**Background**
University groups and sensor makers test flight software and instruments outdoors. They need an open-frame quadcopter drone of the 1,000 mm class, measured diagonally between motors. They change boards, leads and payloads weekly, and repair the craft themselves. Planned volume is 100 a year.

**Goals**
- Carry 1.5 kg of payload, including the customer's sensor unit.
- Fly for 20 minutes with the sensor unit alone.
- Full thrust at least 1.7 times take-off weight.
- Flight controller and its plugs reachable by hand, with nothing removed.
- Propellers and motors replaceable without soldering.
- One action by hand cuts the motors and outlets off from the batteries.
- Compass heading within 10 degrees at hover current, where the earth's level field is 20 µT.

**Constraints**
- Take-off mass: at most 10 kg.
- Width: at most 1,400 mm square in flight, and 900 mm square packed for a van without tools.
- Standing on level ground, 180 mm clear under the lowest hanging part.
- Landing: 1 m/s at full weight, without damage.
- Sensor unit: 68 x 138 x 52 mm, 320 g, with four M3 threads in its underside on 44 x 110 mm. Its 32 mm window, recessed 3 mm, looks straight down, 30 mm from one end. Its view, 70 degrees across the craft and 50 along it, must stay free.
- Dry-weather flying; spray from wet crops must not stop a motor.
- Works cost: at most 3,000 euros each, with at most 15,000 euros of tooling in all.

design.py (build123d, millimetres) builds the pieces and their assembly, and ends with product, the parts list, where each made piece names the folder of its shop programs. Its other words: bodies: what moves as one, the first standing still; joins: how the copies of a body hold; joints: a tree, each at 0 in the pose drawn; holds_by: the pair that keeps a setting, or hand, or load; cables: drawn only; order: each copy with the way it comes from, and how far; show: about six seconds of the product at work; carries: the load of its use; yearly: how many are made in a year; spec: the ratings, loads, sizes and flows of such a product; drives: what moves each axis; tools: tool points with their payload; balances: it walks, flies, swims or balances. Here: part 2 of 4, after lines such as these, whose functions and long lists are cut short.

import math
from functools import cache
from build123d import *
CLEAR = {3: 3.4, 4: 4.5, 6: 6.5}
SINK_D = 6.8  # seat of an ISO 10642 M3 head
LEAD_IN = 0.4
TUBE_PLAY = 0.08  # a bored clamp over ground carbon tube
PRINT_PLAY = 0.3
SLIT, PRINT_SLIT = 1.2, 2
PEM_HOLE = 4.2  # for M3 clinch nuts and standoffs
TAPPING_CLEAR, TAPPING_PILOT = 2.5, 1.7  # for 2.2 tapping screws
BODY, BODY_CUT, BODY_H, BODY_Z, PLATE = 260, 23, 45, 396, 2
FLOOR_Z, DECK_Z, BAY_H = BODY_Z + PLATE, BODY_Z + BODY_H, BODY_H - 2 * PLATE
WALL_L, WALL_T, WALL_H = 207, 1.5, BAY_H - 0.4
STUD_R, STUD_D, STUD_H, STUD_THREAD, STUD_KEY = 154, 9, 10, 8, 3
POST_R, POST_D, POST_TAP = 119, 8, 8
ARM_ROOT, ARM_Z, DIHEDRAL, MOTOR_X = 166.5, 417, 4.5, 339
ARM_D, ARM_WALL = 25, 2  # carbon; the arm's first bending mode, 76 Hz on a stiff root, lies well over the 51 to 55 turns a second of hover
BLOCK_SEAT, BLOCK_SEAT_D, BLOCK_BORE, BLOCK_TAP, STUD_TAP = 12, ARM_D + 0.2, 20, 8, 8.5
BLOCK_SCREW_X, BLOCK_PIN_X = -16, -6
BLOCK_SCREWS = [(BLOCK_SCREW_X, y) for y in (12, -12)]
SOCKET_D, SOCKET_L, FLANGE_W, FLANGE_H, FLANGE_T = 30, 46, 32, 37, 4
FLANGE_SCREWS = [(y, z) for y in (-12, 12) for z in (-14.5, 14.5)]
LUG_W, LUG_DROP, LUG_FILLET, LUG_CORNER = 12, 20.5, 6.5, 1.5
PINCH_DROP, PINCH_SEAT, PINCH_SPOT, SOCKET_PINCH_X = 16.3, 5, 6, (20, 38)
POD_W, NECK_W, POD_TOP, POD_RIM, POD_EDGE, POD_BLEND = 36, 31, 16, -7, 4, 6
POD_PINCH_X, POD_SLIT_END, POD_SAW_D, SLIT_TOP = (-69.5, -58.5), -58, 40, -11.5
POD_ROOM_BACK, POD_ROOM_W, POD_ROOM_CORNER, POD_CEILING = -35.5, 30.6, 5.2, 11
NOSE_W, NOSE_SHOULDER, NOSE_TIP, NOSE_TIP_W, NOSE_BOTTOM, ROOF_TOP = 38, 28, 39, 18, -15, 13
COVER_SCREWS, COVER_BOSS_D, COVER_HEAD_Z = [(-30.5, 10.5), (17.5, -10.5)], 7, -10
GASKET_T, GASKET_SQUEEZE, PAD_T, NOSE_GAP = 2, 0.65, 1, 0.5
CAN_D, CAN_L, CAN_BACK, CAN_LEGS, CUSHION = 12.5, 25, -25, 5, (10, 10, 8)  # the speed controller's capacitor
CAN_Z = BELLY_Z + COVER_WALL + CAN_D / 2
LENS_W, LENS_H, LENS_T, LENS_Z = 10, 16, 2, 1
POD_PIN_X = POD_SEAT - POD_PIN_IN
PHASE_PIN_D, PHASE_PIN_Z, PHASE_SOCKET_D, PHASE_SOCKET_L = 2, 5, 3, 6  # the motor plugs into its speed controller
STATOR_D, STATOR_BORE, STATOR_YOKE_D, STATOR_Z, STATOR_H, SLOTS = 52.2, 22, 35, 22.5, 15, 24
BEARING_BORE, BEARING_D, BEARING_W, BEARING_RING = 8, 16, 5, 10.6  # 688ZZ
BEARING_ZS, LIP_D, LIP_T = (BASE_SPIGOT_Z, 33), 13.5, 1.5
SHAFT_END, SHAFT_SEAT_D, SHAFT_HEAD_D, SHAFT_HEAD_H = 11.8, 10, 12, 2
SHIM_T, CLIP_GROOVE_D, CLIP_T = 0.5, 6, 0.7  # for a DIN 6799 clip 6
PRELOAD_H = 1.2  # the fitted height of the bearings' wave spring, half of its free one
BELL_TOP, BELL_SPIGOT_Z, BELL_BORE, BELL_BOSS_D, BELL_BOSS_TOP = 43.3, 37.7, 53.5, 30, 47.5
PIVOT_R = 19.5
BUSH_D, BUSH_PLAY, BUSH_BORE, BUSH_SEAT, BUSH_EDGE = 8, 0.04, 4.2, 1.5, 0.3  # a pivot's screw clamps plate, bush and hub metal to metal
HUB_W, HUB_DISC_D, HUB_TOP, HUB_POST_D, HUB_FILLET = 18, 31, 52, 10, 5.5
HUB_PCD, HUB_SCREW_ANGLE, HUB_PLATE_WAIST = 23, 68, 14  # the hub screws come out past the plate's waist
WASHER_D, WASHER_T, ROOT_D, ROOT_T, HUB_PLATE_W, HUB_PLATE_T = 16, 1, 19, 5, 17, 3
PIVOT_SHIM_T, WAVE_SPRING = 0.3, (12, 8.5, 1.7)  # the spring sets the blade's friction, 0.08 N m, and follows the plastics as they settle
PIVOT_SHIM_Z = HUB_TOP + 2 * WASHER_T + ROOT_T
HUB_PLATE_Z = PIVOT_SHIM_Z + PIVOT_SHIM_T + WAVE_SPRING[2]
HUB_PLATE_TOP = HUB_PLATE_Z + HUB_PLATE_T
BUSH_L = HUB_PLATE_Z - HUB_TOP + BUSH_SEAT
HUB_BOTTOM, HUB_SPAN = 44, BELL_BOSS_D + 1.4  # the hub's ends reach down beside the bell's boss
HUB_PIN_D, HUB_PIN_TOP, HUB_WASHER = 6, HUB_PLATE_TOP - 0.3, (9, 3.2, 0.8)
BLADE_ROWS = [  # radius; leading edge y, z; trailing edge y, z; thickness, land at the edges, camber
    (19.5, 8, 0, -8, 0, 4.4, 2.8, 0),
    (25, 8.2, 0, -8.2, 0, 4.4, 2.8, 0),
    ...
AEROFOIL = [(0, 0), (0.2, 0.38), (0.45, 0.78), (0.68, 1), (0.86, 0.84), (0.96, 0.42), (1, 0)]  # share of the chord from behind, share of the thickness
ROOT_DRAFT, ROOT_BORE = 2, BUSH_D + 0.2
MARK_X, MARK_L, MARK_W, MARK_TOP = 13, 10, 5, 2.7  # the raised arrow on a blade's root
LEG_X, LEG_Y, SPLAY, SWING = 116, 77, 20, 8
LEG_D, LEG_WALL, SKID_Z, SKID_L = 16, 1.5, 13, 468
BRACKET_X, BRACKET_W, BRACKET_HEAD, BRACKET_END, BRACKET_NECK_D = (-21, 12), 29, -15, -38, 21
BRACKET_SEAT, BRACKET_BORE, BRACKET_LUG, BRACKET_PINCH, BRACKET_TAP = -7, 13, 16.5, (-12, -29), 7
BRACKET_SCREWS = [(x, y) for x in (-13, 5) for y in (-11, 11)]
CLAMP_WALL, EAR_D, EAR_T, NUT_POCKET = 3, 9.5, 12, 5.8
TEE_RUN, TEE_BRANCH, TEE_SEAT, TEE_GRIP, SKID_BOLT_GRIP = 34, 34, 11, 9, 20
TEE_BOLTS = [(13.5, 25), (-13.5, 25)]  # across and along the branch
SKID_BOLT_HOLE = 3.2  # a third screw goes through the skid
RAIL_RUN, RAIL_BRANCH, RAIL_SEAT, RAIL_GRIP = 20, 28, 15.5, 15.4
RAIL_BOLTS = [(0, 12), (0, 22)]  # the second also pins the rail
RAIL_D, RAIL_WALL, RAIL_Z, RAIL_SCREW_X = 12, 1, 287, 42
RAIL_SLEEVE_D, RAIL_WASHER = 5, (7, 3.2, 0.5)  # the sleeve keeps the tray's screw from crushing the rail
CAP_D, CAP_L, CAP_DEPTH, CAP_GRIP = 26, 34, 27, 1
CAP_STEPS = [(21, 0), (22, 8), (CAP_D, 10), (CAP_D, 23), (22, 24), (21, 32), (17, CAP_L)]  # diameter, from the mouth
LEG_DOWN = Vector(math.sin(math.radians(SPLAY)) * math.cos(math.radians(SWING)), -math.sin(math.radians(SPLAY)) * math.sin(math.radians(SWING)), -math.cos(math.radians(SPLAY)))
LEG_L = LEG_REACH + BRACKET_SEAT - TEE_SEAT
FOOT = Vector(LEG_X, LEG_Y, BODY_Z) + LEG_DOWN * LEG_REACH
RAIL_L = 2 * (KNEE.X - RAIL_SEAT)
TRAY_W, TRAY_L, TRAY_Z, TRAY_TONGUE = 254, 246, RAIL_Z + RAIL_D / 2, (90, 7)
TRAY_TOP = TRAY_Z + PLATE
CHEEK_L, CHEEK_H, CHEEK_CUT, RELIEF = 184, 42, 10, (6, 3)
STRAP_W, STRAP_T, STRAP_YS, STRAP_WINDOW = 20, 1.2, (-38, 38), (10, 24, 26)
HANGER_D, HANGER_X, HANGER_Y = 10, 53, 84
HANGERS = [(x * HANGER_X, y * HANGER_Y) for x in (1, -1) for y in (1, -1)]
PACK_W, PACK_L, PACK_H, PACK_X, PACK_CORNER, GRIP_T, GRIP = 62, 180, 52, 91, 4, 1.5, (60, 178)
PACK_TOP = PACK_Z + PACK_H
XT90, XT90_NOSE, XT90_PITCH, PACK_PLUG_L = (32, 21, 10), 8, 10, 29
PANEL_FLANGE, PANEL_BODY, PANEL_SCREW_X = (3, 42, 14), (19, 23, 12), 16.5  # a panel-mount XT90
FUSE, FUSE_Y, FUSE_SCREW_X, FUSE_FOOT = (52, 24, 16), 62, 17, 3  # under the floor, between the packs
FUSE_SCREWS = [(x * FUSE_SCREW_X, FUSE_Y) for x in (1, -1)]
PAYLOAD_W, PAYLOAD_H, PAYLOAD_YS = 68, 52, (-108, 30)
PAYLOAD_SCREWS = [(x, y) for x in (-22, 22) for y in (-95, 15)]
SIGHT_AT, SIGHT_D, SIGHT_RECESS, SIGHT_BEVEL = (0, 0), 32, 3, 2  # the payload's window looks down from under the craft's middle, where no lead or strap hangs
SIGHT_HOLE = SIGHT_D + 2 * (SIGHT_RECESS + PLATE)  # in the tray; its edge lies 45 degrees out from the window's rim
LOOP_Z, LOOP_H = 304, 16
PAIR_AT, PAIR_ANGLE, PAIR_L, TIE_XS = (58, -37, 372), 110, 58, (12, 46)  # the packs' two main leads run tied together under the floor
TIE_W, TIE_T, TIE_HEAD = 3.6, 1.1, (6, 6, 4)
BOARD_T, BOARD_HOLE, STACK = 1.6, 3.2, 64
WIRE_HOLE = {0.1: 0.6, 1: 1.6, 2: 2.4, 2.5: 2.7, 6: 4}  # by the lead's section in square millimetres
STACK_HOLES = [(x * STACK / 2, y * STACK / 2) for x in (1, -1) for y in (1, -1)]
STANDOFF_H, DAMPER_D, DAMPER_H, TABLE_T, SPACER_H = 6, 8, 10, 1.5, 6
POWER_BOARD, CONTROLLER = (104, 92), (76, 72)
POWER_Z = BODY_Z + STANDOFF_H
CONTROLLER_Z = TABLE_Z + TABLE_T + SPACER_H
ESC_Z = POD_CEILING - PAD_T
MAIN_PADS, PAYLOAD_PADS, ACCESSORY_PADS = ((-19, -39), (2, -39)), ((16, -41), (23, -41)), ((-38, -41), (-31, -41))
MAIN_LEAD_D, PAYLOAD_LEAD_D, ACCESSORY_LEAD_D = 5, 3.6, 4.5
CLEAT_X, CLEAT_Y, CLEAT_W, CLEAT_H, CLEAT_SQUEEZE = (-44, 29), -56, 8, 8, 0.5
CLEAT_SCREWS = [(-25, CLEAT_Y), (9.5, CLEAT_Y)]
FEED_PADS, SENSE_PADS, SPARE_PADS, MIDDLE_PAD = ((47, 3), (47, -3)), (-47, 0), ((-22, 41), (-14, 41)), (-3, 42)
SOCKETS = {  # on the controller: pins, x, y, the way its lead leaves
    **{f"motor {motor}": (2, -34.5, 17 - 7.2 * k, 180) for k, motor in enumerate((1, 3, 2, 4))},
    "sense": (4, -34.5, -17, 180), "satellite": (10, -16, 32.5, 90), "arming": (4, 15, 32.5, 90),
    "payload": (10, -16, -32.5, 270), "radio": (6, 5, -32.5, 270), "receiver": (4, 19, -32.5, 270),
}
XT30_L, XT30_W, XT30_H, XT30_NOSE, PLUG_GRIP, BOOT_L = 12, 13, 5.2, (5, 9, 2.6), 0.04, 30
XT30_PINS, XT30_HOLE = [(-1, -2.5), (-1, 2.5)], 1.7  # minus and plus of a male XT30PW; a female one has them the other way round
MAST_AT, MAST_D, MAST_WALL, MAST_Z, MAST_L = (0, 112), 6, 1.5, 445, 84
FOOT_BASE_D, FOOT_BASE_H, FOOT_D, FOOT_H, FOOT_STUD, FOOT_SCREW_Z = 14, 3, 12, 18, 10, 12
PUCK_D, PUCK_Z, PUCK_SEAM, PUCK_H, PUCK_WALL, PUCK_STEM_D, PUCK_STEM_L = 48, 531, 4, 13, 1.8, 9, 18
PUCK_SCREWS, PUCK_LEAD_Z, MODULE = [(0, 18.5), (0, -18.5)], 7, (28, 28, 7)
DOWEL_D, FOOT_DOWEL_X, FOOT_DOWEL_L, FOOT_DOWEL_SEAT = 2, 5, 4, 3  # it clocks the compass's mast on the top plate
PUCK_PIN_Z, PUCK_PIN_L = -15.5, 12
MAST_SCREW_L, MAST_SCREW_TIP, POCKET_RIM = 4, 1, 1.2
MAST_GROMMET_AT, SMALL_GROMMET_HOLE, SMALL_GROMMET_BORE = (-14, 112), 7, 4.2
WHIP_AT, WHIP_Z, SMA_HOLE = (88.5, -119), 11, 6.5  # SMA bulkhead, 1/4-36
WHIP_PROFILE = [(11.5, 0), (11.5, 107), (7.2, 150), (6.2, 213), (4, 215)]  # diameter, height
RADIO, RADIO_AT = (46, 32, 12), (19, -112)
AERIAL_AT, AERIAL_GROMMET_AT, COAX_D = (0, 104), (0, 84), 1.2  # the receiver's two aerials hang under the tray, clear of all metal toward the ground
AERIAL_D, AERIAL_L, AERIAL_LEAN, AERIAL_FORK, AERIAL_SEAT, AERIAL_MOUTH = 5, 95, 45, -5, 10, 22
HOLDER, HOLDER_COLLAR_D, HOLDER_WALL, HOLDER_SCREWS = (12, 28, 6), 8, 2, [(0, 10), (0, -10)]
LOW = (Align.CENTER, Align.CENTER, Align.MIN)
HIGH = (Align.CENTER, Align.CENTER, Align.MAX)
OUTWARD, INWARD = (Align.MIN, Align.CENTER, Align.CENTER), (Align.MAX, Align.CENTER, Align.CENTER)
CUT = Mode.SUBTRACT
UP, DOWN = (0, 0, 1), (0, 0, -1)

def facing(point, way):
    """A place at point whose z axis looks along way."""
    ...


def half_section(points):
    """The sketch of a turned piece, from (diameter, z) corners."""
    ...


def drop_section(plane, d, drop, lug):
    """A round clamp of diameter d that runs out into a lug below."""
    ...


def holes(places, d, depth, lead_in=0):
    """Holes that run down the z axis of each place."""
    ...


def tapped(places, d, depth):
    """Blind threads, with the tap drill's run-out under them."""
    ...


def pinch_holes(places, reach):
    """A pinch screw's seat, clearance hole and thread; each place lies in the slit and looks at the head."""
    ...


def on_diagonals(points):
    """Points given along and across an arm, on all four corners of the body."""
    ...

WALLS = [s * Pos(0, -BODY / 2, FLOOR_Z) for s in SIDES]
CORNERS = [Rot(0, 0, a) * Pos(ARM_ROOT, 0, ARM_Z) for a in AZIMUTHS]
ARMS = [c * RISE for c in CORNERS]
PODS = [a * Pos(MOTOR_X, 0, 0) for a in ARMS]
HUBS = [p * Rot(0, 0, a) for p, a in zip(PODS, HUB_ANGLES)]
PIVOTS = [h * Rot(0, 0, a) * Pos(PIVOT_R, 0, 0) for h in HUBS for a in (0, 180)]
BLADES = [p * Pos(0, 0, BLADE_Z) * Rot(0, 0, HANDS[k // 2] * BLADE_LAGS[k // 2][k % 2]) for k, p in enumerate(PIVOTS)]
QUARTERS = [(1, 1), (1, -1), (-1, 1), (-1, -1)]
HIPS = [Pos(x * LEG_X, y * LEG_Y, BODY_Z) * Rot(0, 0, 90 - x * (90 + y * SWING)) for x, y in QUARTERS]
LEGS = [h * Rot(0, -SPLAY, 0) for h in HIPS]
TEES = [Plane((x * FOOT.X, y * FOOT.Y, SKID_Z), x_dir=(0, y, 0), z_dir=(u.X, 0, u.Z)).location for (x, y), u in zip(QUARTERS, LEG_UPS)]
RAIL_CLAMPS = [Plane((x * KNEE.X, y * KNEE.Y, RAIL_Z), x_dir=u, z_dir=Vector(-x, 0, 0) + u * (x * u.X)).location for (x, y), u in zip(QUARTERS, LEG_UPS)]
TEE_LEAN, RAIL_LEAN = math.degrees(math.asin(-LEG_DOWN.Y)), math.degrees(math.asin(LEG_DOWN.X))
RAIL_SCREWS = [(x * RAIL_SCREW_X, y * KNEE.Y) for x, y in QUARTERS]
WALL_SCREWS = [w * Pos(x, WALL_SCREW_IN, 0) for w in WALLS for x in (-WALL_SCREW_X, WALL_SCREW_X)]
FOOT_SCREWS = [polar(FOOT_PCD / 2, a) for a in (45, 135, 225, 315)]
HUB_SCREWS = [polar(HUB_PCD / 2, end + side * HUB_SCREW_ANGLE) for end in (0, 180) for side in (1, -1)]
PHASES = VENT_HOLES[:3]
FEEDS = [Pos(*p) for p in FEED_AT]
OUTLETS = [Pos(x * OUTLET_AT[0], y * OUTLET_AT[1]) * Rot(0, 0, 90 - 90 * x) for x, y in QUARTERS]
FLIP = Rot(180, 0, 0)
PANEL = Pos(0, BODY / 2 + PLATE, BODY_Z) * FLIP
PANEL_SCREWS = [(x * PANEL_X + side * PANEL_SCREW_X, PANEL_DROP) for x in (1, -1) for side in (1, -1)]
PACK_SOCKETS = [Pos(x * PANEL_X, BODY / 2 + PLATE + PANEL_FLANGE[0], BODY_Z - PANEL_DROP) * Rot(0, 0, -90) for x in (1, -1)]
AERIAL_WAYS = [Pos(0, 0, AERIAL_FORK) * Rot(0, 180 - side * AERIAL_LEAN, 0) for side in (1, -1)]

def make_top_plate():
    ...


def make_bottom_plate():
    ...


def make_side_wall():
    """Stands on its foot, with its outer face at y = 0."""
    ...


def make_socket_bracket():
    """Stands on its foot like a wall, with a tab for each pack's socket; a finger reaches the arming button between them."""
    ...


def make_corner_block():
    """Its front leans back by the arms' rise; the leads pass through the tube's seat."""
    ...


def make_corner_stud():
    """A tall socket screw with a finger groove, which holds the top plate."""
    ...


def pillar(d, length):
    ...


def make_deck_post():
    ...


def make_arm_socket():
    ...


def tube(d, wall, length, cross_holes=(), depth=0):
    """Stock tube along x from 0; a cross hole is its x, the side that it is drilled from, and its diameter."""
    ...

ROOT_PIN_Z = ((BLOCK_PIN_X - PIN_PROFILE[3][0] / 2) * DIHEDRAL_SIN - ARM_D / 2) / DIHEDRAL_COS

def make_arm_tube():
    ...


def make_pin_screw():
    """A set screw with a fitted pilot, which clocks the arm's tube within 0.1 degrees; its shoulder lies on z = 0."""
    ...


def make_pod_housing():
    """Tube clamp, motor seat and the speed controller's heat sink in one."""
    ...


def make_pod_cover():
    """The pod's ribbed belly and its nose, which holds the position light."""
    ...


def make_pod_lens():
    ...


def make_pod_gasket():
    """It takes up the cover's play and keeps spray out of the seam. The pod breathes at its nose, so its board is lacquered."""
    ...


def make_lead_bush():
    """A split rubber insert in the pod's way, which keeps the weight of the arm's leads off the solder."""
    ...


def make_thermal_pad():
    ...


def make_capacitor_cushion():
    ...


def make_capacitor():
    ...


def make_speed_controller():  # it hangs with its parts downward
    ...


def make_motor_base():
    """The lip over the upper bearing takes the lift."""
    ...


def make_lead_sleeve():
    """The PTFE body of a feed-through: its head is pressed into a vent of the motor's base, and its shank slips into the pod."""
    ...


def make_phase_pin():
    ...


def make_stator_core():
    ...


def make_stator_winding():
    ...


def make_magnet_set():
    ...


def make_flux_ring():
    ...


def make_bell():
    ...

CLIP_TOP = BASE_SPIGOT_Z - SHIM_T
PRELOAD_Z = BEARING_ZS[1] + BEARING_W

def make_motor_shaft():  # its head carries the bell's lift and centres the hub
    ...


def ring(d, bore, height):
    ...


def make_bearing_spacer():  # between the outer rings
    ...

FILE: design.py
def make_shaft_shim():  # it bears on the inner ring only
    return ring(BEARING_RING - 0.1, BEARING_BORE + 0.2, SHIM_T)


def make_preload_spring():
    """Between the shaft's shoulder and the upper inner ring: it takes up the stack's tolerances, and draws the clip against the lower bearing as the lift does."""
    return ring(SHAFT_SEAT_D, BEARING_BORE + 0.2, PRELOAD_H)


def make_shaft_clip():
    with BuildPart() as clip:
        with BuildSketch():
            Circle(CLIP_GROOVE_D)
            Circle(CLIP_GROOVE_D / 2, mode=CUT)
            Rectangle(2 * CLIP_GROOVE_D, 0.88 * CLIP_GROOVE_D, align=(Align.MIN, Align.CENTER), mode=CUT)
        extrude(amount=CLIP_T)
    return clip.part


# Propeller
def hub_outline():
    with BuildSketch() as sketch:
        SlotCenterToCenter(2 * PIVOT_R, HUB_W)
        Circle(HUB_DISC_D / 2)
        fillet(sketch.vertices().filter_by(lambda v: 1 < abs(v.X) < PIVOT_R - 1 and abs(v.Y) > 1), HUB_FILLET)
    return sketch.sketch


def make_hub():
    """Its plate is screwed down on the middle post and on the two bushes, so that no screw's preload passes through a blade."""
    pivots = [(x, 0, HUB_TOP) for x in (-PIVOT_R, PIVOT_R)]
    with BuildPart() as hub:
        extrude(Pos(0, 0, HUB_BOTTOM) * hub_outline(), HUB_TOP - HUB_BOTTOM)
        with Locations((0, 0, BELL_BOSS_TOP)):
            Box(HUB_SPAN, 2 * HUB_DISC_D, BELL_BOSS_TOP - HUB_BOTTOM, align=HIGH, mode=CUT)
        with Locations((0, 0, HUB_TOP)):
            Cylinder(HUB_POST_D / 2, HUB_PLATE_Z - HUB_TOP, align=LOW)
            Cylinder(HUB_PIN_D / 2, HUB_PIN_TOP - HUB_TOP, align=LOW)
        holes([Pos(0, 0, BELL_BOSS_TOP) * FLIP], SHAFT_HEAD_D, SHAFT_HEAD_H + 0.3, 0.3)
        holes([(0, 0, HUB_PIN_TOP)], 3, HUB_PIN_TOP - BELL_BOSS_TOP)
        holes(pivots, BUSH_D, BUSH_SEAT)
        holes(pivots, 4, HUB_TOP - HUB_BOTTOM)
        holes([(*p, HUB_TOP) for p in HUB_SCREWS], CLEAR[3], HUB_TOP - BELL_BOSS_TOP, (SINK_D - CLEAR[3]) / 2)
    return hub.part


def make_hub_plate():
    with BuildPart() as plate:
        with BuildSketch():
            with BuildLine():
                for side in (1, -1):
                    ThreePointArc((-PIVOT_R, side * HUB_PLATE_W / 2), (0, side * HUB_PLATE_WAIST / 2), (PIVOT_R, side * HUB_PLATE_W / 2))
                    ThreePointArc((side * PIVOT_R, HUB_PLATE_W / 2), (side * (PIVOT_R + HUB_PLATE_W / 2), 0), (side * PIVOT_R, -HUB_PLATE_W / 2))
            make_face()
            with GridLocations(2 * PIVOT_R, 0, 2, 1):
                Circle(CLEAR[4] / 2, mode=CUT)
            Circle(HUB_PIN_D / 2 + 0.2, mode=CUT)
        extrude(amount=HUB_PLATE_T)
    return plate.part


def make_blade_washer():
    return ring(WASHER_D, ROOT_BORE, WASHER_T)


def make_pivot_shim():  # it keeps the wave spring's crests out of the PTFE
    return ring(WASHER_D, ROOT_BORE, PIVOT_SHIM_T)


def make_pivot_bush():
    with BuildPart() as bush:
        Cylinder((BUSH_D - BUSH_PLAY) / 2, BUSH_L, align=LOW)
        chamfer(bush.edges().filter_by(GeomType.CIRCLE), BUSH_EDGE)
        holes([(0, 0, BUSH_L)], BUSH_BORE, BUSH_L)
    return bush.part


def blade_section(radius, lead_y, lead_z, trail_y, trail_z, thick, land, camber):
    """A cambered aerofoil with a narrow land at each edge, where the mould parts."""
    faces = [[(radius - PIVOT_R, trail_y + (lead_y - trail_y) * u, trail_z + (lead_z - trail_z) * u + 4 * camber * u * (1 - u) + side * (land + (thick - land) * share) / 2) for u, share in AEROFOIL] for side in (1, -1)]
    top, bottom = faces[0], faces[1][::-1]
    knots = [float(k) for k in range(len(AEROFOIL))]
    return Face(Wire([Edge.make_spline(top, parameters=knots), Edge.make_line(top[-1], bottom[0]), Edge.make_spline(bottom, parameters=knots), Edge.make_line(bottom[-1], top[0])]))


@cache
def make_blade_anticlockwise():
    """From its pivot along x; the arrow on its root points the way it must turn."""
    taper = ROOT_T * math.tan(math.radians(ROOT_DRAFT))
    with BuildPart() as blade:
        loft([blade_section(*row) for row in BLADE_ROWS])
        revolve(half_section([(0, -ROOT_T / 2), (ROOT_D - taper, -ROOT_T / 2), (ROOT_D, 0), (ROOT_D - taper, ROOT_T / 2), (0, ROOT_T / 2)]).rotate(Axis.Z, 180), Axis.Z)
        with BuildSketch():
            with Locations((MARK_X, 0)):
                Rectangle(MARK_W / 3, MARK_L / 2, align=(Align.CENTER, Align.MAX))
                Polygon((-MARK_W / 2, 0), (MARK_W / 2, 0), (0, MARK_L / 2), align=None)
        extrude(amount=MARK_TOP)
        holes([(0, 0, ROOT_T / 2)], ROOT_BORE, ROOT_T)
    return blade.part


def make_blade_clockwise():
    with BuildPart() as blade:
        add(mirror(make_blade_anticlockwise(), Plane.XZ, mode=Mode.PRIVATE))
    return blade.part


# Landing gear
def bracket_head():
    with BuildSketch(Plane.XY.offset(BRACKET_HEAD)) as head:
        with Locations((sum(BRACKET_X) / 2, 0)):
            RectangleRounded(BRACKET_X[1] - BRACKET_X[0], BRACKET_W, 3)
    return head.sketch


def bracket_neck():
    return drop_section(Plane((0, 0, BRACKET_END), x_dir=(0, -1, 0)), BRACKET_NECK_D, BRACKET_LUG, LUG_W)


def make_leg_bracket():
    """Along the leg's axis; its top is cut to the splay."""
    level = Rot(0, SPLAY, 0)
    with BuildPart() as bracket:
        extrude(bracket_head(), -2 * BRACKET_HEAD)
        split(bisect_by=Plane(level), keep=Keep.BOTTOM)
        extrude(bracket_neck(), BRACKET_HEAD - BRACKET_END)
        holes([Pos(0, 0, BRACKET_END) * FLIP], LEG_D + TUBE_PLAY, BRACKET_SEAT - BRACKET_END, LEAD_IN)
        holes([Pos(0, 0, BRACKET_END) * FLIP], BRACKET_BORE, -2 * BRACKET_END)
        tapped([level * Pos(*p) for p in BRACKET_SCREWS], 3, BRACKET_TAP)
        pinch_holes([facing((BRACKET_PINCH[0], 0, BRACKET_PINCH[1]), (0, 1, 0))], BRACKET_NECK_D / 2)
        Box(-2 * BRACKET_X[0], SLIT, -4 * BRACKET_END, align=(Align.MAX, Align.CENTER, Align.CENTER), mode=CUT)
    return bracket.part


def make_leg():
    return tube(LEG_D, LEG_WALL, LEG_L)


def make_skid():
    return tube(LEG_D, LEG_WALL, SKID_L, [(SKID_L / 2 + side * FOOT.Y, (0, 1, 0), SKID_BOLT_HOLE) for side in (1, -1)], LEG_D)


RAIL_PIN_IN, ACROSS_LEG = RAIL_BOLTS[1][1] - RAIL_SEAT, LEG_DOWN.cross(Vector(-1, 0, 0)).normalized()
RAIL_HOLES = [(RAIL_L / 2 + x, UP, RAIL_SLEEVE_D + 0.1) for x in (-RAIL_SCREW_X, RAIL_SCREW_X)] + [(x, ACROSS_LEG, CLEAR[3]) for x in (RAIL_PIN_IN, RAIL_L - RAIL_PIN_IN)]


def make_rail():
    return tube(RAIL_D, RAIL_WALL, RAIL_L, RAIL_HOLES, RAIL_D)


def bolt_places(lean, bolts):
    """The pinch screws of a tee, in the plane of its slit."""
    return [Rot(0, lean, 0) * Pos(across, 0, along) for across, along in bolts]


def tee(run, branch_d, branch, seat, lean, bolts, grip, pin_grip=0):
    """A sleeve along x on a 16 mm tube, and a leaning branch. One slit opens both, and two screws draw it shut; screws beside the branch have ears.

    The sleeve has no play, so that it grips before the branch closes on its tube. With pin_grip, a third screw goes through sleeve and tube.
    """
    along_branch, wall = Rot(0, lean, 0), 2 * CLAMP_WALL + PRINT_PLAY
    seats = [(p, grip) for p in bolt_places(lean, bolts)] + ([(Location(), pin_grip)] if pin_grip else [])
    screws = [(p * facing((0, 0, 0), (0, side, 0)), length) for p, length in seats for side in (1, -1)]
    with BuildPart() as part:
        Cylinder((LEG_D + wall) / 2, run, rotation=(0, 90, 0))
        with Locations(along_branch * Pos(0, 0, 2)):
            Cylinder((branch_d + wall) / 2 - 0.1, branch - 2, align=LOW)
        if bolts[0][0]:
            with BuildSketch(Plane.XZ):
                centres = [(p.position.X, p.position.Z) for p in bolt_places(lean, bolts)]
                with Locations(*centres):
                    Circle(EAR_D / 2)
                Polygon((1 - run / 2, 1), (run / 2 - 1, 1), *centres, align=None)
            extrude(amount=EAR_T / 2, both=True)
        holes([facing((2 * run, 0, 0), (1, 0, 0))], LEG_D, 4 * run)
        holes([along_branch * Pos(0, 0, branch)], branch_d + PRINT_PLAY, branch - seat, LEAD_IN)
        for screw, length in screws:
            holes([screw], CLEAR[3], LEG_D)
            extrude(screw * hexagon(NUT_POCKET, length / 2), LEG_D / 2, mode=CUT)
        Box(4 * run, PRINT_SLIT, 2 * branch, align=LOW, mode=CUT)
    return part.part


def make_skid_tee():
    return tee(TEE_RUN, LEG_D, TEE_BRANCH, TEE_SEAT, TEE_LEAN, TEE_BOLTS, TEE_GRIP, SKID_BOLT_GRIP)


def make_rail_clamp():
    return tee(RAIL_RUN, RAIL_D, RAIL_BRANCH, RAIL_SEAT, RAIL_LEAN, RAIL_BOLTS, RAIL_GRIP)


def make_skid_cap():
    with BuildPart() as cap:
        revolve(half_section([*CAP_STEPS, (0, CAP_L), (0, CAP_DEPTH), (LEG_D - CAP_GRIP, CAP_DEPTH), (LEG_D - CAP_GRIP, 1), (LEG_D + 1, 0)]), Axis.Z)
    return cap.part


# Tray
def tray_floor(half_width):
    """The flat of the tray, with the cheeks' roots reaching to half_width."""
    with BuildSketch() as sketch:
        RectangleRounded(TRAY_W, TRAY_L, 4)
        with Locations((0, -TRAY_L / 2)):
            RectangleRounded(TRAY_TONGUE[0], 2 * TRAY_TONGUE[1], 4)
        with GridLocations(TRAY_W, 0, 2, 1):
            Rectangle(2 * RELIEF[0], CHEEK_L + 2 * RELIEF[1], mode=CUT)
        Rectangle(2 * half_width, CHEEK_L)
        with Locations(*HANGERS, *RAIL_SCREWS, *PAYLOAD_SCREWS):
            Circle(CLEAR[3] / 2, mode=CUT)
        with Locations(AERIAL_AT):
            Circle(HOLDER_COLLAR_D / 2 + PRINT_PLAY, mode=CUT)
            with Locations(*HOLDER_SCREWS):
                Circle(TAPPING_CLEAR / 2, mode=CUT)
        with GridLocations(2 * (PACK_X - PACK_W / 2), STRAP_YS[1] - STRAP_YS[0], 2, 2):
            RectangleRounded(8, STRAP_W + 2, 2, mode=CUT)
        with GridLocations(TRAY_W, STRAP_YS[1] - STRAP_YS[0], 2, 2):
            Rectangle(2 * STRAP_WINDOW[0], STRAP_WINDOW[1], mode=CUT)
        with GridLocations(82, 0, 2, 1):
            RectangleRounded(14, 124, 4, mode=CUT)
        with Locations(SIGHT_AT):
            Circle(SIGHT_HOLE / 2, mode=CUT)
        with GridLocations(0, 96, 1, 2):
            RectangleRounded(28, 36, 6, mode=CUT)
        with GridLocations(2 * PACK_X, 42, 2, 4):
            RectangleRounded(34, 30, 6, mode=CUT)
        with GridLocations(140, 224, 2, 2):
            Circle(4, mode=CUT)
        with GridLocations(200, 216, 2, 2):
            SlotOverall(30, 8, mode=CUT)
        with GridLocations(138, 196, 2, 2):
            SlotOverall(14, 6, mode=CUT)
    return sketch.sketch


def cheek_outline():
    """A cheek from its bend upward: across is the tray's length, up is the height over the tray's underside."""
    with BuildSketch() as sketch:
        with Locations((0, 2 * PLATE)):
            Rectangle(CHEEK_L, CHEEK_H - 2 * PLATE, align=(Align.CENTER, Align.MIN))
        fillet(sketch.vertices().group_by(Axis.Y)[-1], CHEEK_CUT)
        with Locations(*[(y, 0) for y in STRAP_YS]):
            RectangleRounded(STRAP_WINDOW[1], 2 * STRAP_WINDOW[2], 4, mode=CUT)
        with Locations(*[(y, 24) for y in (-71, 0, 71)]):
            SlotOverall(26, 16, mode=CUT)
    return sketch.sketch


def make_tray():
    root = TRAY_W / 2 - 2 * PLATE
    with BuildPart() as tray:
        extrude(tray_floor(root), PLATE)
        with BuildPart() as cheek:
            extrude(Plane.YZ.offset(root + PLATE) * cheek_outline(), PLATE)
            with BuildSketch(Plane.XZ):
                with Locations((root, 2 * PLATE)):
                    Circle(2 * PLATE)
                    Circle(PLATE, mode=CUT)
                    Rectangle(2 * PLATE, 2 * PLATE, align=(Align.MIN, Align.MAX), mode=Mode.INTERSECT)
            extrude(amount=CHEEK_L / 2, both=True)
            with Locations(*[(root, y, 0) for y in STRAP_YS]):
                Box(6 * PLATE, STRAP_WINDOW[1], 6 * PLATE, mode=CUT)
        mirror(cheek.part, Plane.YZ)
    return tray.part


HANGER_L = BODY_Z - TRAY_TOP


def make_hanger():
    return pillar(HANGER_D, HANGER_L)


def make_grip_pad():
    with BuildPart() as pad:
        with BuildSketch():
            RectangleRounded(*GRIP, 5)
        extrude(amount=GRIP_T)
    return pad.part


def case(length, width, height, edge):
    """The plain case of a bought unit, standing on z = 0."""
    with BuildPart() as part:
        Box(length, width, height, align=LOW)
        fillet(part.edges(), edge)
    return part.part


def make_pack_fuse():
    with BuildPart() as holder:
        add(case(*FUSE, 2))
        holes([(x, 0, FUSE[2]) for x, _ in FUSE_SCREWS], 7, FUSE[2] - FUSE_FOOT)
        holes([(x, 0, FUSE_FOOT) for x, _ in FUSE_SCREWS], CLEAR[3], FUSE_FOOT)
    return holder.part


def make_pack_strap():
    height = PACK_TOP - TRAY_Z
    with BuildPart() as strap:
        with BuildSketch(Plane.XZ):
            with Locations((0, height / 2)):
                RectangleRounded(PACK_W + 2 * STRAP_T, height + 2 * STRAP_T, PACK_CORNER + STRAP_T)
                RectangleRounded(PACK_W, height, PACK_CORNER, mode=CUT)
        extrude(amount=STRAP_W / 2, both=True)
    return strap.part


def make_lead_strap():
    """A slack loop round a hanger, which gathers the payload's leads."""
    r = HANGER_D / 2
    with BuildPart() as strap:
        with BuildSketch() as inside:
            with BuildLine():
                ThreePointArc((r, 0), (0, r), (-r, 0))
                Spline((-r, 0), (-4, -28), (3, -58), (27, -78), (50, -60), (44, -36), (17, -29), (r, 0), tangents=((0, -1), (0, 1)))
            make_face()
            room = inside.sketch_local
            offset(amount=STRAP_T)
            add(room, mode=CUT)
        extrude(amount=LOOP_H)
    return strap.part


def make_cable_tie():
    """Round two main leads that lie side by side along x."""
    with BuildPart() as tie:
        with BuildSketch(Plane.YZ):
            SlotCenterToCenter(MAIN_LEAD_D, MAIN_LEAD_D + 2 * TIE_T)
            SlotCenterToCenter(MAIN_LEAD_D, MAIN_LEAD_D, mode=CUT)
        extrude(amount=TIE_W / 2, both=True)
        with Locations((0, 0, MAIN_LEAD_D / 2)):
            Box(*TIE_HEAD, align=LOW)
    return tie.part


def make_payload():
    """A sealed sensor unit with a round window in its underside, which looks at the ground through the tray."""
    back, front = PAYLOAD_YS[1], PAYLOAD_YS[0]
    with BuildPart() as unit:
        with BuildSketch(Plane.XZ.offset(-back)) as arch:
            Rectangle(PAYLOAD_W, PAYLOAD_H, align=(Align.CENTER, Align.MIN))
            fillet(arch.vertices().group_by(Axis.Y)[-1], 30)
        extrude(amount=back - front)
        fillet(unit.faces().sort_by(Axis.Y)[0].edges().filter_by(lambda e: e.center().Z > 1), 4)
        holes([Pos(*SIGHT_AT) * FLIP], SIGHT_D, SIGHT_RECESS, SIGHT_BEVEL)
        holes([Pos(*p) * FLIP for p in PAYLOAD_SCREWS], 3, 7)
    return unit.part


# Boards
def square_board(size, thickness, hole):
    with BuildPart() as board:
        with BuildSketch():
            RectangleRounded(*size, 3)
            with Locations(*STACK_HOLES):
                Circle(hole / 2, mode=CUT)
        extrude(amount=thickness)
    return board.part


def make_power_board():
    with BuildPart() as board:
        add(square_board(POWER_BOARD, BOARD_T, BOARD_HOLE))
        for pads, section in ((MAIN_PADS, 6), (ACCESSORY_PADS, 2.5), (SPARE_PADS + PAYLOAD_PADS, 2), (FEED_PADS, 1)):
            holes([(*p, BOARD_T) for p in pads], WIRE_HOLE[section], BOARD_T)
        holes([socket * Pos(*p, BOARD_T) for socket in OUTLETS for p in XT30_PINS], XT30_HOLE, BOARD_T)
    return board.part


def make_flight_controller():
    with BuildPart() as board:
        add(square_board(CONTROLLER, BOARD_T, BOARD_HOLE))
        holes([socket * Pos(*p, BOARD_T) for socket in FEEDS for p in XT30_PINS], XT30_HOLE, BOARD_T)
    return board.part


def make_controller_plate():
    with BuildPart() as plate:
        add(square_board((STACK + 11, STACK + 11), TABLE_T, CLEAR[3]))
        with BuildSketch():
            with GridLocations(28, 28, 2, 2):
                RectangleRounded(20, 20, 5)
        extrude(amount=TABLE_T, mode=CUT)
    return plate.part


def make_damper():
    with BuildPart() as damper:
        revolve(half_section([(0, -6), (3, -6), (3, 0), (6, 0), (DAMPER_D, 2), (DAMPER_D, DAMPER_H), (3, DAMPER_H), (3, DAMPER_H - 5), (0, DAMPER_H - 5)]), Axis.Z)
    return damper.part


def make_board_spacer():
    with BuildPart() as spacer:
        extrude(hexagon(5, 0), SPACER_H)
        Cylinder(1.5, 5.5, align=HIGH)
        holes([(0, 0, SPACER_H)], 3, SPACER_H - 1)
    return spacer.part


def signal_socket(pins):
    """A JST GH socket with its keyed plug, whose leads leave along x."""
    with BuildPart() as socket:
        Box(5, 1.25 * pins + 3.3, 4.3, align=LOW)
        with Locations((3.5, 0, 0.5)):
            Box(4, 1.25 * pins + 1.3, 3.3, align=LOW)
        with Locations((2.5, 0, 3.8)):
            Box(5, 3, 1.4, align=LOW)
    return socket.part


def plug_key(width, height, inset):
    """An XT plug's section, keyed by two cut corners."""
    with BuildSketch(Plane.YZ) as key:
        Rectangle(width - 2 * inset, height - 2 * inset)
        chamfer(key.vertices().group_by(Axis.X)[-1], height / 4)
    return key.sketch


def plug(length, width, height, nose=0):
    """An XT plug along x. A single one has its contacts sunk in a nose, out of a finger's reach; a mated pair has none."""
    with BuildPart() as part:
        for inset, reach in ((0, length - nose), (1, length)):
            extrude(plug_key(width, height, inset), reach)
        with Locations(*[(length * share, 0, side * height / 2) for share in (0.2, 0.3, 0.4) for side in (1, -1)]):
            Box(length / 25, width / 2, 0.8, mode=CUT)
        if nose:
            holes([facing((length, side * width / 4.4, 0), (1, 0, 0)) for side in (1, -1)], 0.42 * height, nose)
    return part.part


def make_pack_socket():
    """A panel-mount XT90, from its mouth along x."""
    with BuildPart() as socket:
        for size in (PANEL_FLANGE, PANEL_BODY):
            Box(*size, align=OUTWARD)
        extrude(plug_key(*XT90[1:], 1 + PLUG_GRIP / 2), XT90_NOSE, mode=CUT)
        holes([facing((0, side * PANEL_SCREW_X, 0), (-1, 0, 0)) for side in (1, -1)], CLEAR[3], PANEL_FLANGE[0])
    return socket.part


def make_lead_cleat():
    """Half of a clamp, which keeps the pull on the hanging plugs off the solder."""
    with BuildPart() as half:
        with BuildSketch():
            with Locations((sum(CLEAT_X) / 2, 0)):
                RectangleRounded(CLEAT_X[1] - CLEAT_X[0], CLEAT_W, 2)
        extrude(amount=-CLEAT_H)
        holes([(x, 0, 0) for x, _ in CLEAT_SCREWS], CLEAR[3], CLEAT_H)
        for pads, d in ((MAIN_PADS, MAIN_LEAD_D), (PAYLOAD_PADS, PAYLOAD_LEAD_D), (ACCESSORY_PADS, ACCESSORY_LEAD_D)):
            holes([facing((x, CLEAT_W, 0), (0, 1, 0)) for x, _ in pads], d - CLEAT_SQUEEZE, 2 * CLEAT_W)
    return half.part


def make_power_socket():
    """A male XT30PW, for 5 V only."""
    with BuildPart() as socket:
        Box(XT30_L, XT30_W, XT30_H, align=OUTWARD)
        with Locations((XT30_L, 0, 0)):
            Box(*XT30_NOSE, align=INWARD, mode=CUT)
    return socket.part

def make_arm_outlet():
    """A female XT30PW, which a 5 V plug does not fit."""
    with BuildPart() as outlet:
        Box(XT30_L - XT30_NOSE[0], XT30_W, XT30_H, align=OUTWARD)
        Box(XT30_L, XT30_NOSE[1], XT30_NOSE[2] + PLUG_GRIP, align=OUTWARD)
    return outlet.part


def plug_boot():
    """The heat-shrink boot behind an XT30 plug."""
    with BuildPart() as boot:
        for x, width, height in ((0, 15, 7), (0.6 * BOOT_L, 15, 7), (BOOT_L, 9, 5)):
            with BuildSketch(Plane.YZ.offset(x)):
                RectangleRounded(width, height, 2)
        loft(ruled=True)
    return boot.part


def make_power_plug():
    with BuildPart() as female:
        add(plug_boot())
        Box(*XT30_NOSE[:2], XT30_NOSE[2] + PLUG_GRIP, align=INWARD)
    return female.part


def make_arm_plug():
    with BuildPart() as male:
        add(plug_boot())
        Box(XT30_NOSE[0], XT30_NOSE[1] + 2, XT30_H, align=INWARD)
        Box(*XT30_NOSE, align=INWARD, mode=CUT)
    return male.part


def make_spare_plug():
    with BuildPart() as sleeve:
        revolve(half_section([(0, 0), (5, 0), (9, 6), (9, 26), (6, 34), (0, 34)]), Axis.Z)
    return sleeve.part


def grommet(hole, bore, collar):
    """It sits in a plate that lies on z = 0."""
    with BuildPart() as part:
        revolve(half_section([(bore, -1.5), (hole + 4, -1.5), (hole + 4, 0), (hole, 0), (hole, PLATE), (hole + 4, PLATE), (hole + 4, PLATE + 1.5), (bore + 3, PLATE + collar), (bore, PLATE + collar)]), Axis.Z)
    return part.part


def make_arming_button():  # its shoulder lies on z = 0
    with BuildPart() as button:
        revolve(half_section([(0, -10), (9.5, -10), (9.5, 0), (7, 0), (7, 6), (4, 6), (4, 10), (0, 10)]), Axis.Z)
        with Locations(*[(x, 0, -10) for x in (-2, 2)]):
            Box(2, 0.6, 5, align=HIGH)
    return button.part


def make_lead_tag():
    """A marker flag, folded round its lead."""
    with BuildPart() as tag:
        with BuildSketch():
            with Locations((14, 0)):
                RectangleRounded(38, 8, 1)
        extrude(amount=0.3, both=True)
    return tag.part


# Aerials
MAST_SEAT_X, MAST_PIN_X = DECK_Z + FOOT_SCREW_Z - MAST_Z, PUCK_Z + PUCK_PIN_Z - MAST_Z


def make_mast():
    """The foot's cone-point screw seats in its countersink, and the puck is pinned square to that, so that the compass always looks ahead."""
    with BuildPart() as mast:
        add(tube(MAST_D, MAST_WALL, MAST_L, [(MAST_PIN_X, UP, DOWEL_D)], MAST_D))
        holes([facing((MAST_SEAT_X, MAST_D / 2, 0), (0, 1, 0))], MAST_SCREW_TIP, MAST_D / 2, (3 - MAST_SCREW_TIP) / 2)
    return mast.part


def make_mast_screw():  # its point's flat lies on z = 0
    with BuildPart() as grub:
        revolve(half_section([(0, 0), (MAST_SCREW_TIP, 0), (3, (3 - MAST_SCREW_TIP) / 2), (3, MAST_SCREW_L), (0, MAST_SCREW_L)]), Axis.Z)
        extrude(hexagon(1.5, MAST_SCREW_L), -1.5, mode=CUT)
    return grub.part


def dowel(length):
    with BuildPart() as pin:
        Cylinder(DOWEL_D / 2, length, align=LOW)
        chamfer(pin.edges().filter_by(GeomType.CIRCLE), 0.2)
    return pin.part


FOOT_PROFILE = [(4.8, -FOOT_STUD), (6, 0.6 - FOOT_STUD), (6, -1.8), (4.7, -1.8), (4.7, 0), (FOOT_BASE_D, 0), (FOOT_BASE_D, FOOT_BASE_H), (FOOT_D, FOOT_BASE_H + 1), (FOOT_D, FOOT_H - 1), (FOOT_D - 2, FOOT_H)]


def make_mast_foot():
    with BuildPart() as foot:
        revolve(half_section([(0, -FOOT_STUD), *FOOT_PROFILE, (0, FOOT_H)]), Axis.Z)
        holes([(0, 0, FOOT_H)], MAST_D + 0.1, FOOT_H + DECK_Z - MAST_Z)
        holes([facing((0, FOOT_D / 2, FOOT_SCREW_Z), (0, 1, 0))], 3, FOOT_D / 2)
        holes([Pos(FOOT_DOWEL_X, 0, 0) * FLIP], DOWEL_D, FOOT_DOWEL_SEAT)
    return foot.part


def make_puck_base():
    seat, lip = MAST_Z + MAST_L - PUCK_Z, PUCK_D - 2 * PUCK_WALL - 2 * PRINT_PLAY
    with BuildPart() as base:
        revolve(half_section([(MAST_D + PRINT_PLAY, -PUCK_STEM_L), (PUCK_STEM_D + 1, -PUCK_STEM_L), (PUCK_STEM_D + 1, 2 - PUCK_STEM_L), (PUCK_STEM_D - 0.6, 3 - PUCK_STEM_L), (PUCK_STEM_D - 0.6, -3), (PUCK_STEM_D + 5, 0),
                              (PUCK_D - 3, 0), (PUCK_D, 1.5), (PUCK_D, PUCK_SEAM), (lip, PUCK_SEAM), (lip, PUCK_SEAM + 0.8), (lip - 2, PUCK_SEAM + 0.8), (lip - 2, 2), (0, 2), (0, seat), (MAST_D + PRINT_PLAY, seat)]), Axis.Z)
        with BuildSketch(Plane.XY.offset(2)):  # a pocket clocks the module
            Rectangle(MODULE[0] + PRINT_PLAY + 2 * POCKET_RIM, MODULE[1] + PRINT_PLAY + 2 * POCKET_RIM)
            Rectangle(MODULE[0] + PRINT_PLAY, MODULE[1] + PRINT_PLAY, mode=CUT)
        extrude(amount=POCKET_RIM)
        holes([facing((PUCK_PIN_L / 2, 0, PUCK_PIN_Z), (1, 0, 0))], DOWEL_D + 0.1, PUCK_PIN_L)
        holes([(*p, PUCK_H) for p in PUCK_SCREWS], 5.6, PUCK_H - 2)
        holes([(*p, 2) for p in PUCK_SCREWS], TAPPING_CLEAR, 2)
    return base.part


def make_puck_lid():
    with BuildPart() as lid:
        with Locations((0, 0, PUCK_SEAM)):
            Cylinder(PUCK_D / 2, PUCK_H - PUCK_SEAM, align=LOW)
        fillet(lid.edges().sort_by(Axis.Z)[-1], 2)
        holes([(0, 0, PUCK_H - PUCK_WALL)], PUCK_D - 2 * PUCK_WALL, PUCK_H)
        with Locations(*[(*p, 2) for p in PUCK_SCREWS]):
            Cylinder(2.6, PUCK_H - 3, align=LOW)
        holes([Pos(*p, 2) * FLIP for p in PUCK_SCREWS], TAPPING_PILOT, 6)
        with BuildSketch(Plane.YZ.offset(-PUCK_D / 2)):  # the lead's notch is open to the seam
            SlotCenterPoint((0, PUCK_SEAM), (0, PUCK_LEAD_Z), SMALL_GROMMET_BORE)
        extrude(amount=2 * PUCK_WALL, mode=CUT)
    return lid.part


def make_satellite_module():
    with BuildPart() as module:
        Box(MODULE[0], MODULE[1], 3, align=LOW)
        Box(25, 25, MODULE[2], align=LOW)
    return module.part


def make_aerial_holder():
    """It holds the receiver's two aerials square to each other; its collar guards their leads in the tray."""
    with BuildPart() as holder:
        with BuildSketch():
            RectangleRounded(*HOLDER[:2], 3)
        extrude(amount=-HOLDER[2])
        Cylinder(HOLDER_COLLAR_D / 2, PLATE + 1, align=LOW)
        with Locations(*AERIAL_WAYS):
            Cylinder(AERIAL_D / 2 + HOLDER_WALL, AERIAL_MOUTH, align=LOW)
        holes([w * Pos(0, 0, AERIAL_MOUTH) for w in AERIAL_WAYS], AERIAL_D + PRINT_PLAY, AERIAL_MOUTH - AERIAL_SEAT, LEAD_IN)
        holes([w * Pos(0, 0, AERIAL_SEAT) for w in AERIAL_WAYS], AERIAL_D - 1, AERIAL_SEAT)
        holes([(0, 0, PLATE + 1)], AERIAL_D, PLATE + 3 - AERIAL_FORK, LEAD_IN)
        holes([(*p, 0) for p in HOLDER_SCREWS], TAPPING_PILOT, HOLDER[2])
    return holder.part


def make_receiver_aerial():
    with BuildPart() as aerial:
        Cylinder(AERIAL_D / 2, AERIAL_L, align=LOW)
        fillet(aerial.edges().sort_by(Axis.Z)[-1], 2)
    return aerial.part


def make_radio():
    with BuildPart() as radio:
        add(case(*RADIO, 1.5))
        with Locations(facing((RADIO[0] / 2, 0, RADIO[2] / 2), (1, 0, 0))):
            Cylinder(3.175, 12, align=LOW)
    return radio.part


def make_coax_plug():
    with BuildPart() as nut:
        extrude(hexagon(8, 0), 9)
        Cylinder(2.2, 13, align=LOW)
        holes([FLIP], 6.35, 6)
    return nut.part


def make_whip_base():
    """A right-angle SMA bulkhead jack."""
    with BuildPart() as base:
        extrude(hexagon(9, 0), WHIP_Z)
        with Locations((0, 0, -6)):
            Cylinder(3.175, WHIP_Z + 11, align=LOW)
        with Locations(facing((0, 0, 5), (-1, 0, 0))):
            Cylinder(2.2, 9, align=LOW)
    return base.part


def make_whip():
    with BuildPart() as whip:
        revolve(half_section([(0, 6), (6.35, 6), (6.35, 0), *WHIP_PROFILE, (0, WHIP_PROFILE[-1][1])]), Axis.Z)
    return whip.part


# Standard parts
def hexagon(flats, z):
    with BuildSketch(Plane.XY.offset(z)) as sketch:
        RegularPolygon(flats / 2, 6, major_radius=False)
    return sketch.sketch


HEADS = {  # (diameter, z) round the head, the key's size
    "ISO4762 M3": ([(3, 0), (5.5, 0), (5.5, 2.7), (5, 3)], 2.5),
    "ISO7380 M3": ([(3, 0), (5.7, 0), (5.7, 0.25), (4.7, 1.05), (3, 1.65)], 2),
    "ISO7380 M4": ([(4, 0), (7.6, 0), (7.6, 0.33), (6.3, 1.4), (3.8, 2.2)], 2.5),
    "ISO10642 M3": ([(3, -1.86), (6.72, 0)], 2),
    "TAPPING 2.2": ([(2.2, 0), (4.2, 0), (4.2, 1.1), (2.8, 1.8)], 1.3),
}


@cache
def screw(name):
    kind, length = name.split("x")
    head, key = HEADS[kind]
    d, top, tip = head[0][0], head[-1][1], -float(length)
    with BuildPart() as part:
        revolve(half_section([(0, tip), (0.77 * d, tip), (d, tip + 0.12 * d), *head, (0, top)]), Axis.Z)
        extrude(hexagon(key, top), -0.55 * key, mode=CUT)
    return part.part


def nut(d, flats, height, collar=0.0):
    with BuildPart() as part:
        extrude(hexagon(flats, 0), height)
        if collar:
            Cylinder(0.47 * flats, height + collar, align=LOW)
        holes([FLIP], d, height + collar)
    return part.part


def make_clinch_nut():
    with BuildPart() as part:
        revolve(half_section([(3, -0.9), (PEM_HOLE, -0.9), (PEM_HOLE, 0), (6.3, 0), (6.3, 1.5), (3, 1.5)]), Axis.Z)
    return part.part


def between(start, end, up=(0, -0.9, 0.45)):
    """The place of a hanging plug, whose x axis runs from start to end."""
    x = (Vector(end) - Vector(start)).normalized()
    return Plane(start, x_dir=x, z_dir=Vector(up) - x * x.dot(Vector(up))).location


MAIN_PLUG = between((104, -150, 308), (127, -150, 324))
ACCESSORY_PLUG = between((-103, -128, 316), (-130, -128, 334))
PAYLOAD_PLUG = between((23, -160, 237), (53, -160, 231))
DATA_PLUG = between((40, -142, 270), (31, -142, 245))
LEAD_PAIR = [Pos(*PAIR_AT) * Rot(0, 0, PAIR_ANGLE) * Pos(x, 0, 0) for x in (0, *TIE_XS, PAIR_L)]
TAG_AT, FEED_TAG_AT = (-9, -158, 262), (80, 9, 424)
TAGS = [between(TAG_AT, (-21, -158, 230)), between(FEED_TAG_AT, (110, 14, 420))]
SPARE_PLUGS = [facing((-73, 84, 425), (31, 16, 0)), facing((-78, 67, 422), (33, 9, 0))]
CONTROLLER_TOP, PAD_Z = CONTROLLER_Z + BOARD_T, POWER_Z + BOARD_T
POWER_SOCKETS, ARM_OUTLETS = ([Pos(0, 0, top + XT30_H / 2) * place for place in places] for places, top in ((FEEDS, CONTROLLER_TOP), (OUTLETS, PAD_Z)))
POWER_PLUGS, ARM_PLUGS = ([socket * Pos(XT30_L, 0, 0) for socket in sockets] for sockets in (POWER_SOCKETS, ARM_OUTLETS))
PACK_PLUGS = [socket * Pos(XT90_NOSE - PACK_PLUG_L, 0, 0) for socket in PACK_SOCKETS]
SOCKET_PLACES = {use: Pos(x, y, CONTROLLER_TOP) * Rot(0, 0, way) for use, (_, x, y, way) in SOCKETS.items()}
TEE_SCREWS = [t * b * facing((0, 0, 0), (0, -x * y, 0)) for t, (x, y) in zip(TEES, QUARTERS) for b in bolt_places(TEE_LEAN, TEE_BOLTS)]
SKID_BOLTS = [t * facing((0, 0, 0), (0, -x * y, 0)) for t, (x, y) in zip(TEES, QUARTERS)]
CLAMP_SCREWS = [c * b * facing((0, 0, 0), (0, 1, 0)) for c in RAIL_CLAMPS for b in bolt_places(RAIL_LEAN, RAIL_BOLTS)]
RAIL_UNDERSIDES = [Pos(*p, RAIL_Z - RAIL_D / 2) for p in RAIL_SCREWS]
LOCK_NUTS = [s * Pos(0, 0, -grip / 2) * FLIP for places, grip in ((TEE_SCREWS, TEE_GRIP), (CLAMP_SCREWS, RAIL_GRIP), (RAIL_UNDERSIDES, 2 * RAIL_WASHER[2]), (SKID_BOLTS, SKID_BOLT_GRIP)) for s in places]
PINCHES = ([a * facing((x, PINCH_SEAT, -PINCH_DROP), (0, 1, 0)) for a in ARMS for x in SOCKET_PINCH_X] + [p * facing((x, PINCH_SEAT, -PINCH_DROP), (0, 1, 0)) for p in PODS for x in POD_PINCH_X]
           + [leg * facing((BRACKET_PINCH[0], PINCH_SEAT, BRACKET_PINCH[1]), (0, 1, 0)) for leg in LEGS])
FASTENERS = {  # a screw in a metal thread goes in with medium threadlocker; one through a printed clamp has a nylon-insert nut
    "Wall screw": "ISO7380 M3x6", "Long wall screw": "ISO7380 M3x8", "Block screw": "ISO7380 M4x10", "Pillar screw": "ISO7380 M3x8", "Flange screw": "ISO4762 M3x10", "Pinch screw": "ISO4762 M3x10",
    "Motor screw": "ISO10642 M3x10", "Cover screw": "ISO7380 M3x25", "Hub screw": "ISO10642 M3x10", "Pivot screw": "ISO7380 M4x20", "Hub plate screw": "ISO7380 M3x6", "Bracket screw": "ISO7380 M3x8",
    "Tee screw": "ISO4762 M3x14", "Long tee screw": "ISO4762 M3x20", "Skid bolt": "ISO7380 M3x25", "Clamp screw": "ISO4762 M3x20", "Rail screw": "ISO7380 M3x20", "Payload screw": "ISO7380 M3x8",
    "Socket screw": "ISO7380 M3x8", "Fuse screw": "ISO7380 M3x8", "Board screw": "ISO7380 M3x6", "Cleat screw": "ISO7380 M3x20", "Puck screw": "TAPPING 2.2x6.5", "Aerial screw": "TAPPING 2.2x6.5",
}


def placed(piece, places):
    return [place * piece for place in places]


def screws(name, places):
    return placed(screw(FASTENERS[name]), places)


if __name__ == "__main__":
    assembly = Compound(children=[
        Pos(0, 0, BODY_Z) * make_bottom_plate(),  # Bottom plate-1
        Pos(0, 0, DECK_Z - PLATE) * make_top_plate(),  # Top plate-1
        *placed(make_side_wall(), WALLS),  # Side wall
        *placed(make_clinch_nut(), [w * Pos(0, 0, WALL_T) for w in WALL_SCREWS]),  # Clinch nut
        *placed(make_clinch_nut(), [Pos(*p, BODY_Z) * FLIP for p in CLEAT_SCREWS]),  # Clinch nut
        *placed(make_clinch_nut(), [Pos(*p, FLOOR_Z) for p in FUSE_SCREWS]),  # Clinch nut
        *placed(make_clinch_nut(), [PANEL * facing((x, PLATE, z), (0, 1, 0)) for x, z in PANEL_SCREWS]),  # Clinch nut
        *screws("Wall screw", [w * Pos(0, 0, -PLATE) * FLIP for w in WALL_SCREWS[:4] + WALL_SCREWS[6:]]),  # Wall screw
        *screws("Long wall screw", [w * Pos(0, 0, -2 * PLATE) * FLIP for w in WALL_SCREWS[4:6]]),  # Long wall screw
        PANEL * make_socket_bracket(),  # Socket bracket-1
        *placed(make_corner_block(), CORNERS),  # Corner block
        *screws("Block screw", [c * Pos(x, y, BODY_Z - ARM_Z) * FLIP for c in CORNERS for x, y in BLOCK_SCREWS]),  # Block screw
        *placed(make_pin_screw(), [c * Pos(BLOCK_PIN_X, 0, ROOT_PIN_Z) * FLIP for c in CORNERS]),  # Root pin screw
        *placed(make_corner_stud(), [Pos(*p, DECK_Z) for p in on_diagonals([(STUD_R, 0)])]),  # Corner stud
        *placed(make_deck_post(), [Pos(*p, FLOOR_Z) for p in on_diagonals([(POST_R, 0)])]),  # Deck post
        *screws("Pillar screw", [Pos(*p, BODY_Z) * FLIP for p in on_diagonals([(POST_R, 0)])] + [Pos(*p, DECK_Z) for p in on_diagonals([(POST_R, 0)])]),  # Pillar screw
        *screws("Pillar screw", [Pos(*p, FLOOR_Z) for p in HANGERS] + [Pos(*p, TRAY_Z) * FLIP for p in HANGERS]),  # Pillar screw
        *placed(make_arm_socket(), ARMS),  # Arm socket
        *screws("Flange screw", [a * facing((FLANGE_T, y, z), (1, 0, 0)) for a in ARMS for y, z in FLANGE_SCREWS]),  # Flange screw
        *screws("Pinch screw", PINCHES),  # Pinch screw
        *placed(make_arm_tube(), [a * Pos(-BLOCK_SEAT, 0, 0) for a in ARMS]),  # Arm tube
        *placed(make_pod_housing(), PODS),  # Pod housing
        *placed(make_pin_screw(), [p * Pos(POD_PIN_X, 0, ARM_D / 2) for p in PODS]),  # Pod pin screw
        *placed(make_lead_bush(), PODS),  # Lead bush
        *placed(make_thermal_pad(), [p * Pos(0, 0, ESC_Z) for p in PODS]),  # Thermal pad
        *placed(make_speed_controller(), [p * Pos(0, 0, ESC_Z) * FLIP for p in PODS]),  # Speed controller
        *placed(ring(PHASE_SOCKET_D, PHASE_PIN_D, PHASE_SOCKET_L), [p * Pos(*s, ESC_Z - PHASE_SOCKET_L) for p in PODS for s in PHASES]),  # Phase socket
        *placed(make_capacitor_cushion(), [p * Pos(CAN_BACK + CAN_L / 2, 0, ESC_Z - BOARD_T) * FLIP for p in PODS]),  # Capacitor cushion
        *placed(make_capacitor(), [p * facing((CAN_BACK, 0, CAN_Z), (1, 0, 0)) for p in PODS]),  # Capacitor
        *placed(make_pod_gasket(), [p * Pos(0, 0, POD_RIM - GASKET_T) for p in PODS]),  # Pod gasket
        *placed(make_pod_cover(), PODS),  # Pod cover
        *placed(make_pod_lens(), [p * Plane.YZ.location * Pos(0, LENS_Z, NOSE_TIP - LENS_T / 2) for p in PODS]),  # Pod lens
        *screws("Cover screw", [p * Pos(*s, COVER_HEAD_Z) * FLIP for p in PODS for s in COVER_SCREWS]),  # Cover screw
        *placed(make_motor_base(), PODS),  # Motor base
        *screws("Motor screw", [p * Pos(*s, POD_CEILING) * FLIP for p in PODS for s in FOOT_SCREWS]),  # Motor screw
        *placed(make_lead_sleeve(), [p * Pos(*s) for p in PODS for s in PHASES]),  # Lead sleeve
        *placed(make_phase_pin(), [p * Pos(*s) for p in PODS for s in PHASES]),  # Phase pin
        *placed(make_stator_core(), [p * Pos(0, 0, STATOR_Z) for p in PODS]),  # Stator core
        *placed(make_stator_winding(), [p * Pos(0, 0, STATOR_Z) for p in PODS]),  # Stator winding
        *placed(ring(BEARING_D, BEARING_RING + 0.2, BEARING_W), [p * Pos(0, 0, z) for p in PODS for z in BEARING_ZS]),  # Bearing outer ring
        *placed(ring(BEARING_RING, BEARING_BORE, BEARING_W), [p * Pos(0, 0, z) for p in PODS for z in BEARING_ZS]),  # Bearing inner ring
        *placed(make_bearing_spacer(), [p * Pos(0, 0, BEARING_ZS[0] + BEARING_W) for p in PODS]),  # Bearing spacer
        *placed(make_motor_shaft(), HUBS),  # Motor shaft
        *placed(make_preload_spring(), [h * Pos(0, 0, PRELOAD_Z) for h in HUBS]),  # Preload spring
        *placed(make_shaft_shim(), [h * Pos(0, 0, CLIP_TOP) for h in HUBS]),  # Shaft shim
        *placed(make_shaft_clip(), [h * Pos(0, 0, CLIP_TOP - CLIP_T) for h in HUBS]),  # Shaft clip
        *placed(make_bell(), HUBS),  # Bell
        *placed(make_flux_ring(), HUBS),  # Flux ring
        *placed(make_magnet_set(), [h * Pos(0, 0, STATOR_Z) for h in HUBS]),  # Magnet set
        *placed(make_hub(), HUBS),  # Hub
        *screws("Hub screw", [h * Pos(*s, HUB_TOP) for h in HUBS for s in HUB_SCREWS]),  # Hub screw
        *placed(make_pivot_bush(), [p * Pos(0, 0, HUB_TOP - BUSH_SEAT) for p in PIVOTS]),  # Pivot bush
        *placed(make_blade_washer(), [p * Pos(0, 0, z) for p in PIVOTS for z in (HUB_TOP, PIVOT_SHIM_Z - WASHER_T)]),  # Blade washer
        *placed(make_pivot_shim(), [p * Pos(0, 0, PIVOT_SHIM_Z) for p in PIVOTS]),  # Pivot shim
        *placed(ring(*WAVE_SPRING), [p * Pos(0, 0, PIVOT_SHIM_Z + PIVOT_SHIM_T) for p in PIVOTS]),  # Wave spring
        *placed(make_blade_anticlockwise(), BLADES[:4]),  # Blade anticlockwise
        *placed(make_blade_clockwise(), BLADES[4:]),  # Blade clockwise
        *placed(make_hub_plate(), [h * Pos(0, 0, HUB_PLATE_Z) for h in HUBS]),  # Hub plate
        *screws("Pivot screw", [p * Pos(0, 0, HUB_PLATE_TOP) for p in PIVOTS]),  # Pivot screw
        *placed(ring(*HUB_WASHER), [h * Pos(0, 0, HUB_PLATE_TOP) for h in HUBS]),  # Hub washer
        *screws("Hub plate screw", [h * Pos(0, 0, HUB_PLATE_TOP + HUB_WASHER[2]) for h in HUBS]),  # Hub plate screw
        *placed(make_leg_bracket(), LEGS),  # Leg bracket
        *screws("Bracket screw", [h * Pos(*s, PLATE) for h in HIPS for s in BRACKET_SCREWS]),  # Bracket screw
        *placed(make_leg(), [leg * Pos(0, 0, BRACKET_SEAT) * Rot(0, 90, 0) for leg in LEGS]),  # Leg
        *placed(make_skid_tee(), TEES),  # Skid tee
        *screws("Tee screw", [s * Pos(0, 0, TEE_GRIP / 2) for s in TEE_SCREWS[::2]]),  # Tee screw
        *screws("Long tee screw", [s * Pos(0, 0, TEE_GRIP / 2) for s in TEE_SCREWS[1::2]]),  # Long tee screw
        *placed(make_skid(), [t * Pos(-FOOT.Y - SKID_L / 2, 0, 0) for t in TEES[::2]]),  # Skid
        *screws("Skid bolt", [s * Pos(0, 0, SKID_BOLT_GRIP / 2) for s in SKID_BOLTS]),  # Skid bolt
